**Kick-off: rear shock absorber for an electric scooter**

A scooter builder wants a better ride for daily commuters on broken city streets. We are to supply the rear shock absorber, which carries the rider and calms the bounce. Plan for 20,000 a year. It is a middle-priced product: cost matters, but riders must feel the difference.

**Fit**
- M8 bolts in forks 24 mm wide inside; bolt centres 125 ± 1 mm apart when extended.
- Each fork leaves 13 mm around the bolt centre, to its floor and to the ends of its prongs.
- Between the forks there is room for 55 mm diameter.
- Mass: 550 g at most.

**Ride and loads**
- At least 50 mm of wheel travel; the wheel moves four times as far as the shock.
- A rider at rest puts 1,800 N on the shock. It should then sink 15 to 30% of its travel.
- It must bear 10,000 N fully compressed and a 6,000 N pull fully extended.
- Damping must not fade on cobbles, where the wheel rises at up to 5 m/s.
- Ride height must not settle with use.

**Adjustment**
- Return speed: by fingers, 0.3 N m at most, end to end in two to five turns.
- Ride height: with one simple hand tool. Owners have no pump.
- A workshop must be able to suit it to heavier riders without opening anything sealed.

**Surroundings**
- Rain, grit and road salt, -10 to 40 °C. On some frames the shock lies nearly level.

**The maker**
The maker is a precision turning shop. There is no money for forging or casting dies, though small tools can be ordered from suppliers. Assembly is by hand at benches.

# The design

## What the scooter asks of 125 mm

Fifty millimetres at the wheel is 12.5 mm at the shock. I take 15 mm, which gives 60 mm. The wheel's 5 m/s becomes 1.25 m/s at the piston. Three cases size the parts: 10,000 N in compression, 6,000 N in top-out, and the oil pressure while the damper holds back the spring. I estimate that pressure at 200 bar, to be measured.

## Carrying the rider without a pump

| Choice | Option | Result |
|---|---|---|
| Spring | **Steel coil** | Needs no care; heavy |
| | Air, 40 mm piston | 1,800 N / 1,257 mm² = 14 bar; needs a pump, and a leak drops the rider |
| Damper | **Single tube, gas behind a floating piston** | Works at any angle; 20 mm bore |
| | Twin tube | Two 1.5 mm walls and a 1.5 mm passage inside the M28 thread root leave a 17 mm bore, with half as much pressure again; air can reach the valves when level |
| Return control | **Needle through a hollow rod** | Reaches the piston directly |
| | Valve at the body's eye | Needs an oil passage along a wall only 3.1 mm thick under the thread |

The spring stands round the damper, so both share the length.

## A spring between two limits

The spring is 49 mm outside, with 9 mm wire and 2.8 active coils. Its rate is 81,500 × 9⁴ / (8 × 40³ × 2.8) = 373 N/mm. The gas adds about 300 N at rest, so with 1 mm of preload the rider sinks (1,800 - 300) / 373 - 1 = 3 mm, or 20%.

At the same outside diameter, 8 mm wire gives 216 N/mm. It needs 2.4 mm of preload to hold sag to 30%, and then carries only 3,800 N at full stroke. With 10 mm wire the 4.8 coils stand 48 mm high, but only 47.5 mm is left at full stroke. The 9 mm wire closes at about 43 mm.

The price is stress. At 16 mm of deflection the force is 5,970 N, and 8 × 5,970 × 40 / (π × 9³) × 1.36 = 1,130 MPa. That calls for chrome-silicon wire, shot peened and preset.

A collar on M28 x 1.5 sets the preload. Its lead angle is one degree, so friction holds it. The retainer at the other end is a closed ring, because it has to bridge the eyelet's flats.

## Keeping oil and gas apart

The 10 mm rod displaces oil, which moves the floating piston a quarter of the stroke, 3.75 mm. Nitrogen at 35 bar keeps the oil from foaming. I estimate that compression takes 31 bar at 1.5 m/s.

At 200 bar the body sees 20 × (12.5² + 10²) / (12.5² - 10²) = 91 MPa in the 2.5 mm wall behind the collar's thread, where 6061-T6 bears 275.

The piston has five 3 mm ports for compression, under two shims, and five 1.5 mm ports for rebound, under six. PTFE back-up rings support the rod seal and the head's O-ring.

## Slowing the return by finger

The knob turns a stem with a 30 degree cone, which pushes the needle along the rod. Three turns of 0.5 mm pitch move it 1.5 × tan 30° = 0.87 mm, and its taper opens a 2 mm seat from shut to 1.25 mm². Oil pressure returns it. A ground land, 4.48 mm in a reamed 4.5 mm bore, leaves the needle's O-ring almost no gap to be forced into.

## Ending the stroke softly at both ends

A bump stop takes up the last 3 mm. At full stroke the spring gives 5,970 N and the gas about 560 N, which leaves some 3,500 N for it.

In top-out a steel plate lands on a polyurethane cushion. After 0.6 mm more it meets the seal head's boss.

## What a turning shop makes, and what it orders

Without forging or casting dies, both eyes are turned and milled from bar. At 20,000 a year, small press and mould tools pay.

| Pieces | Material | Process and what it asks |
|---|---|---|
| Body | 6061-T6 | Turned, milled, honed, hard anodised; thread reliefs, O-ring lead-in |
| Eyelet | 6061-T6 | Turned, tapped, milled, anodised; drill room below taps |
| Seal head, floating piston | 6061-T6 | Turned; seal seats in one chucking |
| Collar, retainer | 7075-T6 | Turned, anodised; notches to a cutter's radius |
| Rod | 42CrMo4 | Turned, drilled, induction hardened, ground, chromed; close bore only in the soft stud |
| Stop plate, sleeves | 42CrMo4 | Turned; sleeves zinc plated |
| Piston | Sintered steel | Pressed, faces ground, band groove turned; ports along the pressing axis |
| Shims, clamp washers | Spring steel | Blanked and tumbled |
| Needle, stem | 11SMnPb30 | Turned, cones case hardened; needle ground, stem zinc plated |
| Knob | Aluminium | Turned, knurled, anodised red |
| Bump stop, cushion | Polyurethane | Moulded without undercuts |
| Eye bushes | Acetal | Moulded; draft only outside the eye |
| Gas pellet | Nitrile | Compression moulded |
| Spring | Chrome-silicon steel | Cold coiled, ends ground, peened, preset, powder coated |

Bought: guide bush, wiper, O-rings, back-up rings, piston band, washers, M6 nut and two set screws.

## Building it without trapped air

1. Fit the head's seals and guide bush. Stack plate, shims and piston on the rod and tighten the nut; slide cushion and head on from the other end.
2. Push the floating piston to depth with the gas port open, and fill the upright body with oil. Lower the rod in and tighten the head. Air and spare oil leave through the hollow rod.
3. Insert the needle. Choose the shoulder washer that sets its zero, then add bump stop, washer and retainer, and screw on the eyelet with its stem.
4. Fit pellet and fill screw and charge the gas through them.
5. Pass spring and collar over the body's eye, then press in bushes and sleeves.

## Verdicts, and where it is weak

- **Bolt centres:** met, 125 mm; the cushion's give adds 0.6 mm at most, which leaves 0.4 mm of the tolerance for the turned lengths.
- **Forks:** met. Sleeves are 24 mm long with 8.1 mm bores; the eyes reach 11.5 mm from the bolt centre, of 13 allowed.
- **Diameter and mass:** met, 49 mm of 55 and about 480 g of 550.
- **Wheel travel:** met, 60 mm at every collar setting. At full stroke the coils have 47.5 - 43 = 4.5 mm left, which three turns of the collar would use up. So the thread starts late on the body and stops the collar 1⅓ turns past its delivered setting; shorter springs don't fit.
- **Sag:** met, 20% as delivered and 27% without preload. With the collar fully on it is only 7%, so that setting is for heavier riders.
- **10,000 N compressed:** to be tested. The eye bushes see 10,000 / (2 × 6.8 × 11) = 67 MPa, close to what acetal bears; unless a test shows a margin, wrapped composite bushes must replace them. The bump stop's stiffness is also unproven: its hardness must be matched to the 3,500 N.
- **6,000 N extended:** missed until the rebound is tuned. The stop plate is estimated at 620 MPa, where it yields at 750. A free rebound with the knob open may exceed 6,000 N; the rod's M6 end yields at 17 mm² × 750 = 12.7 kN. Measure this on the scooter first, with the collar 1⅓ turns on, where the spring drives it hardest. The plate yields sooner, at 6,000 × 750 / 620 = 7,260 N, so the widest bleed, and if need be the rebound shims, must be tightened before release until the pull stays under 6,000 N; that costs the quickest return.
- **No fade at 5 m/s:** to be tested at 1.25 m/s, until the 5.7 ml of oil stops getting hotter.
- **No settling:** to be tested; at 1,130 MPa the first springs need a set test, and a fatigue test from 70 MPa up to that.
- **Knob:** three turns, met; torque to be tested.
- **Ride height with one tool, no pump:** met, with a hook spanner.
- **Heavier riders:** to be tested. The damper stays sealed: with the body's sleeve and bushes out, collar and spring come off over its eye. But a stiffer spring on the same seats works at a still higher stress. So the collar must do it: 1⅓ turns on, it carries (4.5 + 3) × 373 + 300 = 3,100 N at 30% sag. The first springs' set test covers that setting too, at 1,130 × 18 / 16 = 1,270 MPa.
- **-10 to 40 °C:** to be tested. By calculation, cold oil takes about 0.4 mm of the floating piston's 1.45 mm clearance. The gas, which fills about 7 mm of the bore, gains that room and falls to 35 × 263 / 293 × 7 / 7.4 = 30 bar, just under the 31 that compression may take at 1.5 m/s; if the oil foams, the compression shims must be softened.
- **Nearly level:** met, since gas and oil are parted.
- **Salt and grit:** to be tested. The shoulder washer is bare steel outside the seals and must become stainless first.
- **A difference riders feel:** to be judged by riders on broken streets.
- **Price:** not costed; that must be done before tools are ordered.

The model doesn't have the tuned rebound yet: its bleed and rebound shims are as they were before any tightening.

I accept some smaller faults. The bleed acts in both directions, the needle's seat is a plain drilled edge, and the rod has no spanner flats, so it needs a soft clamp. The stem's retaining screw is set by hand. Body and eyelet take more set-ups than they strictly need.

design.py (build123d, millimetres) builds the pieces and their assembly, and ends with product, the parts list, where each made piece names the folder of its shop programs. Its other words: bodies: what moves as one, the first standing still; joins: how the copies of a body hold; joints: a tree, each at 0 in the pose drawn; after: joints that move first; holds_by: the pair that keeps a setting, or hand, or load; flexible: thin and springy; stops: copies that meet at the end of a range; followers: pushed along until they touch; springs: their two ends; order: each copy with the way it comes from, and how far; show: about six seconds of the product at work; stands: false if it is held, hung or bolted down; mounted: what a wall, door or bench holds; hosted: borne by the machine named in part_of; bends: pressed aside as the other moves; part_of: the larger machine; carries: the load of its use; yearly: how many are made in a year; spec: the ratings, loads, sizes and flows of such a product; tolerances: datums, sizes and fits that matter, by piece.

FILE: design.py
"""Coil-over rear shock absorber for an electric scooter: a single-tube gas damper with a rebound needle."""
from math import radians, sqrt, tan

from build123d import *

# Pieces on the shock's axis are built along z, toward the body's eye, with x to the back and y up.
# Outlines of round pieces are lists of (diameter, z). Names in _X are stations from the rod's eye.

CENTRES = 125
STROKE = 15
EDGE = 0.3  # broken edges
ON = (Align.CENTER, Align.CENTER, Align.MIN)
DRAFT = 2 * tan(radians(0.55))  # of mouldings, on the diameter
POINT = tan(radians(20)) / 2  # length of a 140 degree drill point for each mm of diameter

# Eyes, with sleeves for M8 bolts in 24 mm forks
EYE_D, EYE_FLATS = 21.5, 14
EYE_BORE, EYE_MOUTH = 14, 15
DOME_R, EYE_TIP = 11.5, 10.5
MOUNT_W, SLEEVE_D, SLEEVE_BORE = 24, 11, 8.1
FLANGE_D, FLANGE_T, FLANGE_R = 17.5, 4.8, 0.8
BUSH_L, BUSH_GRIP = 6.8, 0.1
BUSH_BORE = SLEEVE_D + 0.25  # closes by the grip when pressed in, and still turns on the sleeve
RIBS, RIB_R, RIB_L, RIB_GRIP = 3, 0.5, 2, 0.04  # crush ribs that keep the unbolted sleeve in

# Spring and its seats
WIRE, SPRING_D, SPRING_L = 9, 49, 62.5
ACTIVE_COILS = 2.8
PRELOAD = 1
SEAT_D, RETAINER_T, COLLAR_T = 49, 3.5, 5
SPIGOT_D, SPIGOT_L = SPRING_D - 2 * WIRE - 0.8, 3
NOTCHES, NOTCH_R, NOTCH_DEPTH = 16, 6, 1.6

# Rod eyelet
RETAINER_X = 23
SPACER_D, SPACER_T = 14, 1  # DIN 988, under the rod's shoulder; its thickness is chosen to set the needle's zero
RETAINER_L = RETAINER_T + SPIGOT_L
NOSE_D, NOSE_L, NOSE_MOUTH = 13.8, RETAINER_L - SPACER_T, 8.4
SPRING_X = RETAINER_X + RETAINER_T
COLLAR_X = SPRING_X + SPRING_L

# Body
BODY_X, BODY_D = 51.5, 27.5
BODY_EYE = CENTRES - BODY_X
THREAD_D, THREAD_P, THREAD_FROM, THREAD_TO = 28, 1.5, 32.5, 50.5  # M28 x 1.5; its start stops the collar before the coils can close
STEP_D, STEP_TO, FLATS_FROM = 25, 58, 62.5
BORE, BORE_L, BORE_DRILL = 20, 56, 18
RECESS_D, RECESS_L, GAS_D, GAS_L = 16, 58, 5, 64
FILL_AT, FILL_D, FILL_P, FILL_L, FILL_HOLE = 63, 5, 0.8, 4, 1.5  # M5, flush under the neck, with threadlocker
PELLET_D, PELLET_T, PELLET_SQUEEZE = FILL_D - FILL_P, 3, 0.45  # the gas is charged and gauged through it by a hollow needle
FILL_TOP = EYE_D / 2 - EDGE
PELLET_AT = FILL_TOP - FILL_L - PELLET_T + PELLET_SQUEEZE

# Seal head
HEAD_D, HEAD_P, HEAD_SEAT, HEAD_L, HEAD_RELIEF = 24, 1, 7.5, 14, 2  # M24 x 1, with threadlocker
HEAD_BORE, HEAD_RING_AT = 10.1, 9.5
WIPER_D, WIPER_L = 14, 3
SEAL_CORD, SEAL_GROOVE_D, SEAL_GROOVE_W, SEAL_AT, BACK_UP_T = 2, 13.3, 3.5, 4, 1
GUIDE_D, GUIDE_L = 12, 6
SPANNER_HOLES, SPANNER_D, SPANNER_L, SPANNER_PCD = 4, 2.5, 3, 18.5
RING, CORD, GROOVE_D, GROOVE_W = 17.5, 1.5, 17.6, 2  # the two O-rings in the bore
HEAD_GROOVE_W = BACK_UP_T + GROOVE_W  # the head's O-ring has a back-up ring on its outer side
BUMP_D, BUMP_L, BUMP_GAP = 22.5, 10, 2  # squeezed between retainer and head over the last fifth of the stroke
CUSHION_BORE, CUSHION_T, CUSHION_SQUEEZE, VENT_W, VENT_DEPTH = 15, 4.4, 0.4, 2, 1.5  # squeezed at rest by preload and gas
CUSHION_D, CUSHION_FOOT = 18, 1.2  # only its foot is tight in the bore, so that the rest has room to bulge
BOSS_D, BOSS_GAP = 14.5, 0.6  # a hard top-out ends on the head's boss, before the spring goes slack
BOSS_TO = HEAD_L + CUSHION_T - CUSHION_SQUEEZE - BOSS_GAP

# Piston and valves
PLUG_D = BORE - 0.1  # of the head's spigot and the floating piston
PISTON_D, PISTON_L, STACK_BORE = BORE - 0.4, 7, 6.1
BAND_BORE, BAND_W, SCARF = 18.4, 4, 0.15  # the split band seals the piston and keeps it off the bore
PORTS, PORT_R, COMPRESSION_PORT, REBOUND_PORT = 5, 6.8, 3, 1.5  # so many each way
INLET_MARGIN, INLET_DEPTH = 0.4, 1
SHIM_D, SHIM_T, CLAMP_D, CLAMP_T = 18, 0.15, 8.4, 0.4
COMPRESSION_SHIMS, REBOUND_SHIMS = 2, 6  # about 350 N and 2,900 N at 0.5 m/s with the bleed shut
PLATE_D, PLATE_T = 19, 3  # lands on the top-out cushion
WASHER_D, WASHER_T = 12, 1  # DIN 988
NUT_AF, NUT_T = 10, 5.2  # ISO 4032 M6, with threadlocker
FLOAT_X, FLOAT_L, CUP_D, CUP_L = 94, 7, 13, 7.2
CROWN_D, CROWN_TOP_D, CROWN_T = 15.5, 4, 3.8  # a cone that nests in the body's recess and bears the proof pressure on its stop
CROWN_TO = CUP_L + CROWN_T
STACK_X = BODY_X + BOSS_TO + BOSS_GAP
PISTON_X = STACK_X + PLATE_T + CLAMP_T + COMPRESSION_SHIMS * SHIM_T
REBOUND_X = PISTON_X + PISTON_L
WASHER_X = REBOUND_X + REBOUND_SHIMS * SHIM_T + CLAMP_T
NUT_X = WASHER_X + WASHER_T

# Rod
ROD_SIZE = 10
ROD_D = ROD_SIZE - 0.06
ROD_X, STUD_D, STUD_P, STUD_RUN_OUT = 19, 8, 0.75, 1.2  # M8 x 0.75 without a relief, at 11 N m with threadlocker
POST_D, POST_P, POST_THREAD = 6, 1, 7.5  # M6
STUD_L, JOURNAL_TO, ROD_L = RETAINER_X + RETAINER_L - ROD_X, STACK_X - ROD_X, NUT_X + NUT_T + 0.8 - ROD_X
ROD_BORE, ROD_DRILL, ROD_BORE_L = 4.5, 4.3, JOURNAL_TO - 1.5
ROD_REAM_L = 10  # the seat of the needle's O-ring lies in the soft stud, short of the hardened journal
BLEED_D, CROSS_HOLES, CROSS_D, CROSS_MOUTH, CROSS_AT = 2, 3, 1.2, 1.5, JOURNAL_TO - 2.1  # never reach the guide bush
BLEED_AT = ROD_BORE_L + (ROD_DRILL - BLEED_D) * POINT
TAP_TO, TAP_DRILL_TO = ROD_X - 1.5, ROD_X - 3.1

# Adjuster: heights from the shock's axis, half a turn from fully open
STEM_X, STEM_BORE = 13.5, 6.5
STEM_D = STEM_BORE - 0.05
KNOB_AT, KNOB_D, KNOB_RIM, KNOB_H, KNOB_TOP_D = 12.6, 13.6, 4, 5, 5
PEG_D, PEG_L = 4, 3
STEM_THREAD, STEM_P, STEM_TIP, STEM_FLOOR = 4, 0.5, -6.5, -1.8  # M4 x 0.5
TURNS_IN, TURNS_OUT = 2.5, 0.5
OVERRUN = 0.45  # spare travel of the stem, so that the needle always reaches its seat
STEM_DRILL, STEM_LEAD_IN = 6.3, 10.2
NECK_D, NECK_FROM, CONE_FROM, CONE_ANGLE = 3.4, -1.5, 0, 30
KEEPER_D, KEEPER_P, KEEPER_L, KEEPER_AT, WAIST_D = 2.5, 0.45, 5, 5, 3.7  # M2.5, with threadlocker
WAIST_W = KEEPER_D + (TURNS_IN + TURNS_OUT) * STEM_P + OVERRUN
SMALL_CORD, SMALL_GROOVE_W = 1, 1.3
STEM_RING, STEM_RING_AT = 5, 8.7
NEEDLE_D, NEEDLE_RING, NEEDLE_RING_AT = ROD_DRILL - 0.1, 3, 7
NEEDLE_LAND_D, NEEDLE_LAND_TO = ROD_BORE - 0.02, 11  # ground, so that the O-ring has no gap to be forced into
HEEL_D, TAPER_D, TAPER_TIP_D, TAPER_ANGLE, TAPER_L = 0.8, 2.6, 1.3, 15, 6
CONE = radians(CONE_ANGLE)
LIFT, LIFT_LEFT = TURNS_IN * STEM_P * tan(CONE), TURNS_OUT * STEM_P * tan(CONE)  # of the needle off its seat
NEEDLE_X = STEM_X + NECK_D / 2 + (HEEL_D / 2 - CONE_FROM) * tan(CONE)
TAPER = 2 * tan(radians(TAPER_ANGLE))
NEEDLE_L = ROD_X + BLEED_AT - LIFT - NEEDLE_X + (BLEED_D - TAPER_TIP_D) / TAPER  # its seat is the knob's clockwise stop
FLOAT_TRAVEL = STROKE * (ROD_SIZE / BORE) ** 2  # the oil that the rod displaces moves the floating piston
GAS_ROOM = BODY_X + BORE_L - FLOAT_X - FLOAT_L  # nitrogen at 35 bar; compression at 1.5 m/s takes 31

DOME_FROM, DOME_TIP_D = sqrt(DOME_R**2 - EYE_D**2 / 4), 2 * sqrt(DOME_R**2 - EYE_TIP**2)


def land(d, z0, z1, first=0, last=0):
    """A stretch of outline at one diameter, with a chamfer at either end (negative in a bore)."""
    start = [(d - 2 * first, z0), (d, z0 + abs(first))] if first else [(d, z0)]
    return start + ([(d, z1 - abs(last)), (d - 2 * last, z1)] if last else [(d, z1)])


def section(outside, inside=None):
    """The half section between two outlines, or between one and the axis."""
    inside = inside or [(0, outside[0][1]), (0, outside[-1][1])]
    return Face(Wire.make_polygon([(d / 2, 0, z) for d, z in outside + inside[::-1]]))


def ring(outer, inner, z, width):
    return section(land(outer, z, z + width), land(inner, z, z + width))


def drilled(d, mouth, depth):
    """The half section of a blind hole with its drill point; a negative depth runs toward -z."""
    return section([(d, mouth), (d, mouth + depth), (0, mouth + depth + d * POINT * depth / abs(depth))], [(0, mouth)])


def eye_faces(z):
    return [Plane((side * EYE_FLATS / 2, 0, z), z_dir=(side, 0, 0)) for side in (1, -1)]


def make_dome():
    """The turned end of an eye, toward +z from the eye's centre."""
    with BuildPart() as dome:
        with BuildSketch(Plane.XZ):
            with BuildLine():
                Polyline((DOME_TIP_D / 2, EYE_TIP), (0, EYE_TIP), (0, DOME_FROM), (EYE_D / 2, DOME_FROM))
                RadiusArc((EYE_D / 2, DOME_FROM), (DOME_TIP_D / 2, EYE_TIP), -DOME_R)
            make_face()
        revolve()
    return dome.part


BODY_FRONT = land(BODY_D, 0, THREAD_FROM - 0.25, EDGE) + [(THREAD_D, THREAD_FROM)]
BODY_REAR = ([(THREAD_D, THREAD_TO - 1), (THREAD_D - 2, THREAD_TO)] + land(STEP_D, THREAD_TO, STEP_TO, 0, 0.6)
             + land(EYE_D, STEP_TO, BODY_EYE + DOME_FROM))
CYLINDER = [(BORE + 1, HEAD_SEAT)] + land(BORE, HEAD_SEAT + 1.2, BORE_L)  # with a lead-in for the O-rings
FILL_TAP_TO = FILL_TOP - FILL_L - 1.5 * FILL_P


def make_body():
    dome = make_dome()
    with BuildPart() as body:
        revolve(section(BODY_FRONT + BODY_REAR))
        with Locations((0, 0, BODY_EYE)):
            add(dome)
        revolve(section(land(HEAD_D, 0, HEAD_SEAT, -EDGE) + CYLINDER), mode=Mode.SUBTRACT)
        revolve(ring(HEAD_D + 0.2, BORE, HEAD_SEAT - HEAD_RELIEF, HEAD_RELIEF), mode=Mode.SUBTRACT)
        for d, depth in ((BORE_DRILL, BORE_L), (RECESS_D, RECESS_L), (GAS_D, GAS_L)):
            revolve(drilled(d, 0, depth), mode=Mode.SUBTRACT)
        with BuildSketch(Plane.XZ):  # flats, which run out at 45 degrees
            flat, ramp, end = EYE_FLATS / 2, (EYE_D - EYE_FLATS) / 2 + 0.1, BODY_EYE + DOME_R
            Polygon((flat, FLATS_FROM), (flat + ramp, FLATS_FROM - ramp), (flat + ramp, end), (flat, end), align=None)
            mirror(about=Plane.YZ)
        extrude(amount=EYE_D, both=True, mode=Mode.SUBTRACT)
        with Locations(*eye_faces(BODY_EYE)):
            CounterSinkHole(EYE_BORE / 2, EYE_MOUTH / 2, counter_sink_angle=90)
        for d, floor in ((FILL_D, FILL_TAP_TO), (PELLET_D, PELLET_AT), (FILL_HOLE, 0)):  # gas port
            with Locations(Plane.XZ.offset(floor) * Pos(0, FILL_AT)):
                Cylinder(d / 2, EYE_D, align=ON, mode=Mode.SUBTRACT)
    return body.part


EYELET_OUTSIDE = land(EYE_D, -DOME_FROM, RETAINER_X, 0, EDGE) + land(NOSE_D, RETAINER_X, RETAINER_X + NOSE_L, 0, EDGE)
STEM_TAP_TO = STEM_TIP - OVERRUN - (TURNS_IN + 1.5) * STEM_P
STEM_DRILL_TO = STEM_TAP_TO - 1.55 * STEM_P


def make_eyelet():
    dome = make_dome()
    stem_axis = Plane(origin=(0, 0, STEM_X), z_dir=(0, 1, 0))
    with BuildPart() as eyelet:
        revolve(section(EYELET_OUTSIDE))
        add(dome, rotation=(180, 0, 0))
        Box(EYE_FLATS, 2 * EYE_D, 4 * RETAINER_X, mode=Mode.INTERSECT)
        with Locations(*eye_faces(0)):
            CounterSinkHole(EYE_BORE / 2, EYE_MOUTH / 2, counter_sink_angle=90)
        mouth = RETAINER_X + NOSE_L
        revolve(section(land(STUD_D, TAP_TO, mouth, 0, (STUD_D - NOSE_MOUTH) / 2)), mode=Mode.SUBTRACT)
        revolve(drilled(STUD_D - STUD_P, mouth, TAP_DRILL_TO - mouth), mode=Mode.SUBTRACT)
        reamed = section(land(STEM_BORE, STEM_FLOOR + 0.6, STEM_LEAD_IN) + [(STEM_BORE + 2, STEM_LEAD_IN + 1)])
        tapped = section(land(STEM_THREAD - STEM_P, STEM_DRILL_TO, STEM_TAP_TO) + land(STEM_THREAD, STEM_TAP_TO, 0))
        for hole in (reamed, drilled(STEM_DRILL, 0, STEM_FLOOR), tapped):
            revolve(stem_axis * hole, Axis(stem_axis.origin, stem_axis.z_dir), mode=Mode.SUBTRACT)
        with Locations(Plane.YZ * Pos(KEEPER_AT, STEM_X)):  # retaining screw
            Cylinder(KEEPER_D / 2, EYE_FLATS, align=ON, mode=Mode.SUBTRACT)
    return eyelet.part


RETAINER_OUTSIDE = land(SEAT_D, 0, RETAINER_T, EDGE, EDGE) + land(SPIGOT_D, RETAINER_T, RETAINER_L, 0, 0.5)
RETAINER_INSIDE = land(SPACER_D + 0.1, 0, RETAINER_L, -0.5, -EDGE)


def make_retainer():
    """A closed ring, which bridges the eyelet's flats however it is turned; the spring goes on and off over the body's eye."""
    with BuildPart() as retainer:
        revolve(section(RETAINER_OUTSIDE, RETAINER_INSIDE))
    return retainer.part


COLLAR_OUTSIDE = land(SPIGOT_D, -SPIGOT_L, 0, EDGE) + land(SEAT_D, 0, COLLAR_T, 0.5, EDGE)
COLLAR_INSIDE = land(THREAD_D, -SPIGOT_L, COLLAR_T)
NOTCH_AT = SEAT_D / 2 - NOTCH_DEPTH + NOTCH_R


def make_collar():
    with BuildPart() as collar:
        revolve(section(COLLAR_OUTSIDE, COLLAR_INSIDE))
        with PolarLocations(NOTCH_AT, NOTCHES):
            Hole(NOTCH_R)
    return collar.part


def make_spring():
    """The room that the coils take, as fitted: right-handed, ends closed and ground."""
    with BuildPart() as spring:
        revolve(ring(SPRING_D, SPRING_D - 2 * WIRE, 0, SPRING_L))
    return spring.part


ROD_OUTSIDE = (land(STUD_D, 0, STUD_L, 0.55) + [(ROD_D - 0.4, STUD_L)] + land(ROD_D, STUD_L + 0.6, JOURNAL_TO)
               + land(POST_D, JOURNAL_TO, ROD_L, 0, 0.7))


def make_rod():
    with BuildPart() as rod:
        revolve(section(ROD_OUTSIDE, land(BLEED_D, 0, ROD_L)))
        revolve(drilled(ROD_DRILL, 0, ROD_BORE_L), mode=Mode.SUBTRACT)
        revolve(section(land(ROD_BORE, 0, ROD_REAM_L, -EDGE)), mode=Mode.SUBTRACT)
        with PolarLocations(ROD_D / 2, CROSS_HOLES), Locations(Plane.YZ * Pos(0, CROSS_AT)):
            CounterSinkHole(CROSS_D / 2, CROSS_MOUTH / 2, (ROD_D - BLEED_D) / 2 - 0.5, 90)
    return rod.part


HEAD_OUTSIDE = land(HEAD_D, 0, HEAD_SEAT, 0.7, 0.7) + land(PLUG_D, HEAD_SEAT, HEAD_L, 0, EDGE) + land(BOSS_D, HEAD_L, BOSS_TO)
WIPER_SEAT = land(WIPER_D, 0, WIPER_L, -EDGE)
GUIDE_SEAT = land(HEAD_BORE, WIPER_L, HEAD_L - GUIDE_L) + land(GUIDE_D, HEAD_L - GUIDE_L, BOSS_TO, 0, -0.2)


def make_seal_head():
    with BuildPart() as head:
        revolve(section(HEAD_OUTSIDE, WIPER_SEAT + GUIDE_SEAT))
        revolve(ring(BORE, GROOVE_D, HEAD_RING_AT, HEAD_GROOVE_W), mode=Mode.SUBTRACT)
        revolve(ring(SEAL_GROOVE_D, ROD_SIZE, SEAL_AT, SEAL_GROOVE_W), mode=Mode.SUBTRACT)
        with PolarLocations(SPANNER_PCD / 2, SPANNER_HOLES):  # for a pin spanner
            Cylinder(SPANNER_D / 2, SPANNER_L, align=ON, mode=Mode.SUBTRACT)
    return head.part


PORT_SETS = ((REBOUND_PORT, 0), (COMPRESSION_PORT, 180 / PORTS))  # diameter, angle of the first
BAND_GROOVE_W = BAND_W + 0.1
BAND_AT = (PISTON_L - BAND_GROOVE_W) / 2


def make_piston_blank(stock=0):
    """Each port lies under shims at one end and is fed by a channel from the rim at the other."""
    with BuildPart() as blank:
        revolve(ring(PISTON_D, STACK_BORE, -stock, PISTON_L + 2 * stock))
        for (port, turn), z, way in zip(PORT_SETS, (-stock, PISTON_L + stock), (1, -1)):
            with PolarLocations(PORT_R, PORTS, turn):
                Hole(port / 2)
            with BuildSketch(Plane.XY.offset(z)):
                with PolarLocations(PORT_R + 2, PORTS, turn):
                    SlotCenterToCenter(4, port + 2 * INLET_MARGIN)
            extrude(amount=way * (INLET_DEPTH + stock), taper=7, mode=Mode.SUBTRACT)
    return blank.part


def make_piston():
    blank = make_piston_blank()
    with BuildPart() as piston:
        add(blank)
        revolve(ring(BORE, BAND_BORE, BAND_AT, BAND_GROOVE_W), mode=Mode.SUBTRACT)
    return piston.part


def make_disc(outer, inner, thickness):
    with BuildPart() as disc:
        Cylinder(outer / 2, thickness, align=ON)
        Hole(inner / 2)
    return disc.part


PLATE_OUTSIDE, PLATE_INSIDE = land(PLATE_D, 0, PLATE_T, EDGE), land(STACK_BORE, 0, PLATE_T, -EDGE)


def make_stop_plate():
    with BuildPart() as plate:
        revolve(section(PLATE_OUTSIDE, PLATE_INSIDE))
    return plate.part


def make_shim():
    return make_disc(SHIM_D, STACK_BORE, SHIM_T)


def make_clamp_washer():
    return make_disc(CLAMP_D, STACK_BORE, CLAMP_T)


FLOAT_CROWN = land(CROWN_D, FLOAT_L, CROWN_TO - (CROWN_D - CROWN_TOP_D) * POINT) + [(CROWN_TOP_D, CROWN_TO)]
FLOAT_OUTSIDE = land(PLUG_D, 0, FLOAT_L, EDGE, EDGE) + FLOAT_CROWN
FLOAT_RING_AT = (FLOAT_L - GROOVE_W) / 2


def make_floating_piston():
    with BuildPart() as piston:
        revolve(section(FLOAT_OUTSIDE))
        revolve(ring(BORE, GROOVE_D, FLOAT_RING_AT, GROOVE_W), mode=Mode.SUBTRACT)
        Cylinder(CUP_D / 2, CUP_L, align=ON, mode=Mode.SUBTRACT)  # room for the piston nut
    return piston.part


NEEDLE_HEEL = [(HEEL_D, 0), (NEEDLE_LAND_D, (NEEDLE_LAND_D - HEEL_D) / 2 * tan(CONE))]  # lies along the stem's cone
NEEDLE_STEP = [(NEEDLE_LAND_D, NEEDLE_LAND_TO), (NEEDLE_D, NEEDLE_LAND_TO)]
NEEDLE_POINT = ([(NEEDLE_D, NEEDLE_L - TAPER_L - (NEEDLE_D - TAPER_D) / 2)]
                + land(TAPER_D, NEEDLE_L - TAPER_L, NEEDLE_L - (TAPER_D - TAPER_TIP_D) / TAPER) + [(TAPER_TIP_D, NEEDLE_L)])


def make_needle():
    with BuildPart() as needle:
        revolve(section(NEEDLE_HEEL + NEEDLE_STEP + NEEDLE_POINT))
        revolve(ring(ROD_BORE, NEEDLE_RING, NEEDLE_RING_AT, SMALL_GROOVE_W), mode=Mode.SUBTRACT)
    return needle.part


def on_cone(d):
    return d, CONE_FROM + (d - NECK_D) / 2 / tan(CONE)


STEM_SCREW = land(STEM_THREAD, STEM_TIP, NECK_FROM, EDGE)
STEM_SHANK = land(NECK_D, NECK_FROM, CONE_FROM) + [on_cone(STEM_D), (STEM_D, KNOB_AT)]

STEM_PEG = land(PEG_D + 0.1, KNOB_AT, KNOB_AT + PEG_L, 0, EDGE)  # knurled
WAIST_AT = KEEPER_AT - KEEPER_D / 2 - TURNS_OUT * STEM_P


def make_stem():
    with BuildPart() as stem:
        revolve(section(STEM_SCREW + STEM_SHANK + STEM_PEG))
        revolve(ring(STEM_BORE, WAIST_D, WAIST_AT, WAIST_W), mode=Mode.SUBTRACT)
        revolve(ring(STEM_BORE, STEM_RING, STEM_RING_AT, SMALL_GROOVE_W), mode=Mode.SUBTRACT)
    return stem.part

KNOB_OUTSIDE = land(KNOB_D, 0, KNOB_RIM, EDGE) + [(KNOB_TOP_D, KNOB_H)]  # diamond knurl on the rim
KNOB_INSIDE = land(PEG_D, 0, PEG_L + 0.4, -0.4)


def make_knob():
    with BuildPart() as knob:
        revolve(section(KNOB_OUTSIDE))
        revolve(section(KNOB_INSIDE), mode=Mode.SUBTRACT)
    return knob.part


def make_bump_stop():
    draft = DRAFT * BUMP_L
    with BuildPart() as stop:
        revolve(section([(BUMP_D - draft, 0), (BUMP_D, BUMP_L)], [(ROD_D - draft, 0), (ROD_D, BUMP_L)]))
        fillet(stop.faces().sort_by(Axis.Z)[0].outer_wire().edges(), 1)
    return stop.part


def make_cushion():
    outside = land(BORE + 0.3, 0, CUSHION_FOOT) + land(CUSHION_D, CUSHION_FOOT, CUSHION_T)
    with BuildPart() as cushion:
        revolve(section(outside, land(CUSHION_BORE, 0, CUSHION_T)))
        with Locations((0, 0, CUSHION_T)), PolarLocations(BORE / 2, 3):  # vents keep the bleed open at full extension
            Box(BORE / 2, VENT_W, 2 * VENT_DEPTH, mode=Mode.SUBTRACT)
    return cushion.part


def make_eye_bush():
    """Shank and bore are straight over the whole length that lies in the eye; the flange has draft."""
    shank = land(EYE_BORE + BUSH_GRIP, -BUSH_L, 0)
    bore = land(BUSH_BORE, -BUSH_L, RIB_L) + [(BUSH_BORE + DRAFT * (FLANGE_T - RIB_L), FLANGE_T)]
    with BuildPart() as bush:
        revolve(section(shank + [(FLANGE_D, 0), (FLANGE_D - DRAFT * FLANGE_T, FLANGE_T)], bore))
        ends = bush.faces().sort_by(Axis.Z)
        fillet(ends[-1].outer_wire().edges(), FLANGE_R)
        chamfer(ends[0].outer_wire().edges(), EDGE)
        fillet(bush.faces().filter_by(Plane.XY).sort_by(Axis.Z)[1].inner_wires()[0].edges(), 0.5)
        with PolarLocations(SLEEVE_D / 2 - RIB_GRIP + RIB_R, RIBS):
            Cylinder(RIB_R, RIB_L, align=ON)
    return bush.part


SLEEVE_OUTSIDE = land(SLEEVE_D, -MOUNT_W / 2, MOUNT_W / 2, 0.2, 0.2)
SLEEVE_INSIDE = land(SLEEVE_BORE, -MOUNT_W / 2, MOUNT_W / 2, -0.2, -0.2)


def make_sleeve():
    with BuildPart() as sleeve:
        revolve(section(SLEEVE_OUTSIDE, SLEEVE_INSIDE))
    return sleeve.part


def make_gas_pellet():
    with BuildPart() as pellet:
        Cylinder(PELLET_D / 2, PELLET_T, align=ON)
    return pellet.part


def make_o_ring(bore, cord):
    with BuildPart() as o_ring:
        Torus((bore + cord) / 2, cord / 2)
    return o_ring.part


def make_split_ring(outer, inner, width):
    with BuildPart() as split:
        revolve(ring(outer, inner, 0, width))
        with Locations(Pos(0, inner / 2, width / 2) * Rot(0, 45, 0)):
            Box(SCARF, inner / 2, 2 * width, mode=Mode.SUBTRACT)
    return split.part


def make_wiper():
    """A steel-cored ring whose lip points outward."""
    with BuildPart() as wiper:
        lip = [(WIPER_D - 1.4, 0), (WIPER_D - 1.8, 1.5), (ROD_SIZE + 0.8, 0.2), (ROD_SIZE - 0.3, 0.2), (ROD_SIZE + 0.8, WIPER_L)]
        revolve(section(land(WIPER_D + 0.1, 0, WIPER_L), lip))
    return wiper.part


def make_nut():
    with BuildPart() as nut:
        with BuildSketch():
            RegularPolygon(NUT_AF / 2, 6, major_radius=False)
        extrude(amount=NUT_T)
        Hole(POST_D / 2)
    return nut.part


def make_set_screw(d, length, key, vent=0):
    with BuildPart() as screw:
        revolve(section(land(d, -length, 0, 0.12 * d), land(vent, -length, 0)))
        with BuildSketch(screw.faces().sort_by(Axis.Z)[-1]):
            RegularPolygon(key / 2, 6, major_radius=False)
        extrude(amount=-1.5, mode=Mode.SUBTRACT)
    return screw.part


HEIGHT = SEAT_D / 2


def axial(x, turn=0):
    return Plane((x, 0, HEIGHT), x_dir=(0, 1, 0), z_dir=(1, 0, 0)).location * Rot(0, 0, turn)


def upright(z):
    return Pos(STEM_X, 0, HEIGHT + z)


def beneath(z):
    """On the gas port's axis, facing down."""
    return Pos(BODY_X + FILL_AT, 0, HEIGHT - z) * Rot(180, 0, 0)


def across(x, y, z=0):
    """Facing outward, to the back where y is positive."""
    return Pos(x, y, HEIGHT + z) * Rot(90 if y < 0 else -90, 0, 0)


if __name__ == "__main__":
    shim, clamp, bush, sleeve = make_shim(), make_clamp_washer(), make_eye_bush(), make_sleeve()
    bore_ring = make_o_ring(RING, CORD)
    assembly = Compound(children=[
        axial(BODY_X) * make_body(),  # Body-1
        axial(BODY_X) * make_seal_head(),  # Seal head-1
        axial(BODY_X) * make_wiper(),  # Wiper-1
        axial(BODY_X + SEAL_AT) * make_split_ring(SEAL_GROOVE_D, ROD_SIZE, BACK_UP_T),  # Back-up ring-1
        axial(BODY_X + SEAL_AT + BACK_UP_T + SEAL_CORD / 2) * make_o_ring(ROD_SIZE, SEAL_CORD),  # Rod seal-1
        axial(BODY_X + HEAD_L - GUIDE_L) * make_disc(GUIDE_D, ROD_SIZE, GUIDE_L),  # Guide bush-1
        axial(BODY_X + HEAD_RING_AT) * make_split_ring(BORE, GROOVE_D, BACK_UP_T),  # Head back-up ring-1
        axial(BODY_X + HEAD_RING_AT + BACK_UP_T + GROOVE_W / 2) * bore_ring,  # Bore ring-1
        axial(BODY_X + HEAD_L) * make_cushion(),  # Top-out cushion-1
        axial(BODY_X - BUMP_GAP - BUMP_L) * make_bump_stop(),  # Bump stop-1
        beneath(FILL_TOP) * make_set_screw(FILL_D, FILL_L, 2.5, FILL_HOLE),  # Fill screw-1
        beneath(PELLET_AT) * make_gas_pellet(),  # Gas pellet-1
        axial(FLOAT_X) * make_floating_piston(),  # Floating piston-1
        axial(FLOAT_X + FLOAT_L / 2) * bore_ring,  # Bore ring-2
        axial(ROD_X) * make_rod(),  # Rod-1
        axial(STACK_X) * make_stop_plate(),  # Stop plate-1
        *[axial(x) * clamp for x in (STACK_X + PLATE_T, WASHER_X - CLAMP_T)],  # Clamp washer
        *[axial(PISTON_X + n * SHIM_T) * shim for n in range(-COMPRESSION_SHIMS, 0)],  # Shim
        *[axial(REBOUND_X + n * SHIM_T) * shim for n in range(REBOUND_SHIMS)],  # Shim
        axial(WASHER_X) * make_disc(WASHER_D, POST_D + 0.06, WASHER_T),  # Backing washer-1
        axial(PISTON_X) * make_piston(),  # Piston-1
        axial(PISTON_X + (PISTON_L - BAND_W) / 2) * make_split_ring(BORE - 0.03, BAND_BORE, BAND_W),  # Piston band-1
        axial(NUT_X) * make_nut(),  # Piston nut-1
        axial(NEEDLE_X) * make_needle(),  # Needle-1
        axial(NEEDLE_X + NEEDLE_RING_AT + SMALL_GROOVE_W / 2) * make_o_ring(NEEDLE_RING, SMALL_CORD),  # Needle ring-1
        axial(RETAINER_X + NOSE_L) * make_disc(SPACER_D, STUD_D + 0.06, SPACER_T),  # Shoulder washer-1
        axial(0) * make_eyelet(),  # Eyelet-1
        upright(0) * make_stem(),  # Stem-1
        upright(STEM_RING_AT + SMALL_GROOVE_W / 2) * make_o_ring(STEM_RING, SMALL_CORD),  # Stem ring-1
        upright(KNOB_AT) * make_knob(),  # Knob-1
        across(STEM_X, EYE_FLATS / 2, KEEPER_AT) * make_set_screw(KEEPER_D, KEEPER_L, 1.3),  # Retaining screw-1
        axial(RETAINER_X) * make_retainer(),  # Retainer-1
        axial(SPRING_X, -90) * make_spring(),  # Spring-1
        axial(COLLAR_X, 15) * make_collar(),  # Collar-1
        *[across(x, side * EYE_FLATS / 2) * bush for x in (0, CENTRES) for side in (-1, 1)],  # Eye bush
        *[across(x, 0) * sleeve for x in (0, CENTRES)],  # Sleeve
    ])


def made(folder, material, finish, *threads):
    planned = [{"male": male, "d": d, "pitch": pitch, "from": start, "to": end} for male, d, pitch, start, end in threads]
    return {"folder": folder, "material": material, "finish": finish, **({"threads": planned} if threads else {})}


def o_ring(bore, cord, shore):
    return {"bought": f"ORING {bore}x{cord}", "material": f"rubber NBR, {shore} Shore A", "finish": "black rubber"}


def shim_ring(bore, outer, thickness, grams):
    return {"bought": f"shim ring {bore} x {outer} x {thickness}, steel, DIN 988", "material": "steel strip, cold rolled", "finish": "steel", "grams": grams}


def on_axis(x):
    return [x, 0, HEIGHT]


def put(way, travel, *copies):
    return [{"put": [copy], "from": way, "travel": travel} for copy in copies]


ALUMINIUM, SEAT_ALLOY, BLACK = "aluminium 6061-T6", "aluminium 7075-T6", "black anodised"
ALLOY_STEEL, FREE_STEEL = "alloy steel 42CrMo4", "free-cutting steel 11SMnPb30"
LEFT, RIGHT, FRONT, BACK, UP, DOWN = [-1, 0, 0], [1, 0, 0], [0, -1, 0], [0, 1, 0], [0, 0, 1], [0, 0, -1]
SHIMS = [f"Shim-{n + 1}" for n in range(COMPRESSION_SHIMS + REBOUND_SHIMS)]
STACK = ["Stop plate-1", "Clamp washer-1", *SHIMS[:COMPRESSION_SHIMS], "Piston-1", "Piston band-1", *SHIMS[COMPRESSION_SHIMS:],
         "Clamp washer-2", "Backing washer-1", "Piston nut-1"]
DRIVEN = {"float": FLOAT_TRAVEL, "bump stop": -BUMP_GAP}
COMPRESSED, EXTENDED = {"stroke": STROKE, **DRIVEN}, {"stroke": 0, "float": 0, "bump stop": 0}
OPEN, SHUT = -360 * TURNS_OUT, 360 * TURNS_IN
COLLAR_SLACK = -360 * PRELOAD / THREAD_P
COLLAR_HOME = 360 * (COLLAR_X - SPIGOT_L - BODY_X - THREAD_FROM) / THREAD_P
FLOAT_BACK, BUMP_ROOM = ROD_X + ROD_L - FLOAT_X - CUP_L, BODY_X - BUMP_GAP - BUMP_L - RETAINER_X - RETAINER_L
BOTTOMING, TOP_OUT = 10000, 6000  # newtons; at full stroke the spring takes 6,000 and the bump stop the rest
PEAK_BAR = 200  # the oil behind the piston in a free rebound

product = {
    "name": "Coil-over scooter shock absorber, 125 mm",
    "yearly": 20000,
    "pieces": {  # 5.7 ml of 10-weight oil and the nitrogen are not among them
        "Body": made("body", ALUMINIUM, BLACK, (True, THREAD_D, THREAD_P, [0, 0, THREAD_FROM], [0, 0, THREAD_TO]),
                     (False, HEAD_D, HEAD_P, [0, 0, 0], [0, 0, HEAD_SEAT - HEAD_RELIEF])),
        "Eyelet": made("eyelet", ALUMINIUM, BLACK, (False, STUD_D, STUD_P, [0, 0, TAP_TO], [0, 0, RETAINER_X + NOSE_L]),
                       (False, STEM_THREAD, STEM_P, [0, STEM_TAP_TO, STEM_X], [0, STEM_FLOOR, STEM_X])),
        "Retainer": made("retainer", SEAT_ALLOY, BLACK),
        "Collar": made("collar", SEAT_ALLOY, BLACK, (False, THREAD_D, THREAD_P, [0, 0, -SPIGOT_L], [0, 0, COLLAR_T])),
        "Spring": made("spring", "spring steel", "black paint"),  # the grade is chrome-silicon, EN 10270-2 TDSiCr
        "Rod": made("rod", ALLOY_STEEL, "chrome", (True, STUD_D, STUD_P, [0, 0, 0], [0, 0, STUD_L - STUD_RUN_OUT]),
                    (True, POST_D, POST_P, [0, 0, ROD_L - POST_THREAD], [0, 0, ROD_L])),
        "Seal head": made("seal_head", ALUMINIUM, BLACK, (True, HEAD_D, HEAD_P, [0, 0, 0], [0, 0, HEAD_SEAT])),
        "Stop plate": made("stop_plate", ALLOY_STEEL, "steel"),
        "Piston": made("piston", "sintered steel", "steel"),
        "Shim": {**made("shim", "spring steel", "steel"), "flexible": True},
        "Clamp washer": made("clamp_washer", "spring steel", "steel"),
        "Floating piston": made("floating_piston", ALUMINIUM, "aluminium"),
        "Needle": made("needle", FREE_STEEL, "steel"),
        "Stem": made("stem", FREE_STEEL, "yellow zinc", (True, STEM_THREAD, STEM_P, [0, 0, STEM_TIP], [0, 0, NECK_FROM])),
        "Knob": made("knob", ALUMINIUM, "#b3261e anodised"),
        "Bump stop": made("bump_stop", "TPU", "black plastic"),
        "Top-out cushion": made("cushion", "TPU", "black plastic"),
        "Gas pellet": made("gas_pellet", "rubber NBR", "black rubber"),
        "Eye bush": made("eye_bush", "acetal (POM)", "black plastic"),
        "Sleeve": made("sleeve", ALLOY_STEEL, "yellow zinc"),
        "Guide bush": {"bought": "wrapped composite bush 10 x 12 x 6", "material": "mild steel strip with sintered bronze and PTFE lining",
                       "finish": "tin-plated steel", "grams": 1.6},
        "Wiper": {"bought": "rod wiper 10 x 14 x 3, nitrile", "material": "rubber NBR", "finish": "black rubber", "grams": 0.5},
        "Piston band": {"bought": "split piston band 20 x 18.4 x 4, bronze-filled PTFE", "material": "PTFE", "finish": "brown plastic",
                        "grams": 0.6, "flexible": True},
        "Back-up ring": {"bought": "split back-up ring 10 x 13.3 x 1, PTFE", "material": "PTFE", "finish": "white plastic",
                         "grams": 0.13, "flexible": True},
        "Head back-up ring": {"bought": "split back-up ring 17.6 x 20 x 1, PTFE", "material": "PTFE", "finish": "white plastic",
                              "grams": 0.15, "flexible": True},
        "Rod seal": o_ring(ROD_SIZE, SEAL_CORD, 90),
        "Bore ring": o_ring(RING, CORD, 90),
        "Needle ring": o_ring(NEEDLE_RING, SMALL_CORD, 90),
        "Stem ring": o_ring(STEM_RING, SMALL_CORD, 70),
        "Shoulder washer": shim_ring(STUD_D, SPACER_D, SPACER_T, 0.8),
        "Backing washer": shim_ring(POST_D, WASHER_D, WASHER_T, 0.7),
        "Piston nut": {"bought": "ISO4032 M6"},
        "Fill screw": {"bought": "vented set screw M5 x 4, hexagon socket", "material": "stainless steel 304", "finish": "blackened steel",
                       "grams": 0.5, "threads": [{"male": True, "d": FILL_D, "pitch": FILL_P, "from": [0, 0, 0], "to": [0, 0, -FILL_L]}]},
        "Retaining screw": {"bought": "ISO4026 M2.5x5", "material": "stainless steel 304", "finish": "stainless"},
    },
    "bodies": {
        "body": ["Body-1"],
        "rod": ["Rod-1", *STACK, "Shoulder washer-1", "Eyelet-1", "Retaining screw-1", "Retainer-1", "Eye bush-1", "Eye bush-2",
                "Spring-1"],  # only the spring's near end goes with the rod; it clamps the retainer on the eyelet
        "rod sleeve": ["Sleeve-1"],
        "body sleeve": ["Sleeve-2"],
        "collar": ["Collar-1"],
        "bump stop": ["Bump stop-1"],
        "float": ["Floating piston-1", "Bore ring-2"],
        "knob": ["Stem-1", "Stem ring-1", "Knob-1"],
        "needle": ["Needle-1", "Needle ring-1"],
    },
    "joins": [  # the threads of head, eyelet, nut and both screws also have threadlocker
        ["Guide bush-1", "Seal head-1", "press"], ["Wiper-1", "Seal head-1", "press"], ["Top-out cushion-1", "Body-1", "press"],
        ["Knob-1", "Stem-1", "press"],
        # in use the scooter's forks also shut the bushes in
        *[[f"Eye bush-{n}", eye, "press"] for n, eye in enumerate(2 * ["Eyelet-1"] + 2 * ["Body-1"], 1)],
    ],
    "joints": [
        # floating piston and bump stop move with the rod, not before it; the rod can also be swivelled to line the eyes up
        {"name": "stroke", "type": "slide", "on": "body", "moves": "rod", "at": on_axis(BODY_X), "axis": RIGHT, "range": [0, STROKE],
         "after": DRIVEN, "holds_by": "load"},
        {"name": "float", "type": "slide", "on": "body", "moves": "float", "at": on_axis(FLOAT_X), "axis": RIGHT,
         "range": [FLOAT_BACK, GAS_ROOM], "holds_by": "load"},
        {"name": "bump stop", "type": "slide", "on": "body", "moves": "bump stop", "at": on_axis(BODY_X), "axis": LEFT,
         "range": [-BUMP_GAP, BUMP_ROOM], "holds_by": ["Bump stop-1", "Rod-1"]},
        {"name": "preload", "type": "screw", "on": "body", "moves": "collar", "at": on_axis(COLLAR_X), "axis": LEFT, "pitch": THREAD_P,
         "range": [COLLAR_SLACK, COLLAR_HOME], "holds_by": ["Collar-1", "Spring-1"]},
        {"name": "rebound", "type": "screw", "on": "rod", "moves": "knob", "at": on_axis(STEM_X), "axis": DOWN, "pitch": STEM_P,
         "range": [OPEN, SHUT], "holds_by": ["Stem ring-1", "Eyelet-1"]},
        {"name": "needle", "type": "slide", "on": "rod", "moves": "needle", "at": on_axis(NEEDLE_X), "axis": RIGHT,
         "range": [-LIFT_LEFT, LIFT], "holds_by": "load"},
        # the scooter's bolts clamp the sleeves in its forks and the shock swings on them; unbolted, the bushes' ribs keep them in
        {"name": "rod eye", "type": "hinge", "on": "rod", "moves": "rod sleeve", "at": on_axis(0), "axis": BACK, "hosted": True},
        {"name": "body eye", "type": "hinge", "on": "body", "moves": "body sleeve", "at": on_axis(CENTRES), "axis": BACK, "hosted": True},
    ],
    "stops": [
        {"joint": "stroke", "at": 0, "between": ["Stop plate-1", "Top-out cushion-1"]},
        {"joint": "float", "at": FLOAT_BACK, "between": ["Floating piston-1", "Rod-1"]},
        {"joint": "float", "at": GAS_ROOM, "between": ["Floating piston-1", "Body-1"]},
        {"joint": "rebound", "at": OPEN, "between": ["Stem-1", "Retaining screw-1"]},
        {"joint": "needle", "at": LIFT, "between": ["Needle-1", "Rod-1"]},  # through the cone it also stops the knob
    ],
    "bends": [["Bump stop-1", "Retainer-1"]],  # squeezed by 3 mm, not bent: this ends the stroke
    "followers": [{"joint": "needle", "between": ["Needle-1", "Stem-1"], "toward": -1}],  # oil pressure pushes it, not a spring
    "springs": [{"copy": "Spring-1", "from": ["rod", on_axis(SPRING_X)], "to": ["collar", on_axis(COLLAR_X)]}],
    "order": [
        {"put": ["Body-1"]},
        {"group": "float", "steps": [{"put": ["Floating piston-1"]}, *put(LEFT, 8, "Bore ring-2")]},
        *put(LEFT, 55, "@float"),  # pushed to depth by a gauge, with the gas port open
        {"group": "head", "steps": [{"put": ["Seal head-1"]}, *put(LEFT, 10, "Rod seal-1", "Back-up ring-1", "Wiper-1"),
                                    *put(RIGHT, 12, "Guide bush-1", "Head back-up ring-1", "Bore ring-1")]},
        {"group": "needle", "steps": [{"put": ["Needle-1"]}, *put(LEFT, 10, "Needle ring-1")]},
        {"group": "rod", "steps": [{"put": ["Rod-1"]}, *put(RIGHT, 22, *STACK), *put(LEFT, 55, "Top-out cushion-1", "@head")]},
        *put(LEFT, 40, "@rod"),  # upright, into the oil: air and spare oil leave through the open rod, so the floating piston stays put
        *put(LEFT, 55, "@needle", "Bump stop-1", "Shoulder washer-1", "Retainer-1"),
        {"group": "stem", "steps": [{"put": ["Stem-1"]}, *put(UP, 10, "Stem ring-1", "Knob-1")]},
        {"group": "eyelet", "steps": [{"put": ["Eyelet-1"]}, *put(UP, 22, "@stem"), *put(BACK, 8, "Retaining screw-1")]},
        *put(LEFT, 18, "@eyelet"),
        *put(DOWN, 12, "Gas pellet-1", "Fill screw-1"),  # the gas is charged once the stem holds the needle in
        *put(RIGHT, 115, "Spring-1", "Collar-1"),
        *put(FRONT, 15, "Eye bush-1", "Eye bush-3"), *put(BACK, 15, "Eye bush-2", "Eye bush-4"), *put(FRONT, 28, "Sleeve-1", "Sleeve-2"),
    ],
    "show": [
        {"move": COMPRESSED, "seconds": 0.6}, {"move": EXTENDED, "seconds": 0.6},
        {"move": {"preload": 240}, "seconds": 1.2}, {"move": {"rebound": 720}, "seconds": 1.2},
        {"move": COMPRESSED, "seconds": 0.6}, {"move": EXTENDED, "seconds": 1.8},
    ],
    "stands": False, "mounted": ["Sleeve-2"], "part_of": "electric scooter",  # the swing arm holds and drives the other sleeve

    "tolerances": {  # the fit on both sides of the needle's O-ring
        "Needle": {"features": [{"at": [NEEDLE_LAND_D / 2, 0, z], "size": "h6", "ra": 0.4} for z in (NEEDLE_RING_AT - 1, NEEDLE_LAND_TO - 1)]},
        "Rod": {"features": [{"at": [ROD_BORE / 2, 0, ROD_REAM_L / 2], "size": [0, 0.02], "ra": 0.8}]},
    },
    "carries": [{"on": ["Sleeve-1"], "newtons": 1800, "way": RIGHT}],
    "spec": {
        "size": [CENTRES + 2 * EYE_TIP, SEAT_D, SEAT_D],
        "grams": 480,
        "loads": [{"on": "Sleeve-1", "newtons": BOTTOMING, "way": RIGHT}, {"on": "Sleeve-1", "newtons": TOP_OUT, "way": LEFT},
                  {"in": "Body-1", "bar": PEAK_BAR}, {"joint": "rebound", "newton_metres": 0.3}],
        # the bleed past the needle; when it is shut, oil still passes the shims
        "flows": [{"of": "oil", "bar": PEAK_BAR, "in": [STACK_X + PLATE_T / 2, 0, HEIGHT + (BORE + PLATE_D) / 4], "out": on_axis(FLOAT_X),
                   "open": {"rebound": OPEN}, "shut": {"rebound": SHUT}}],
    },
}
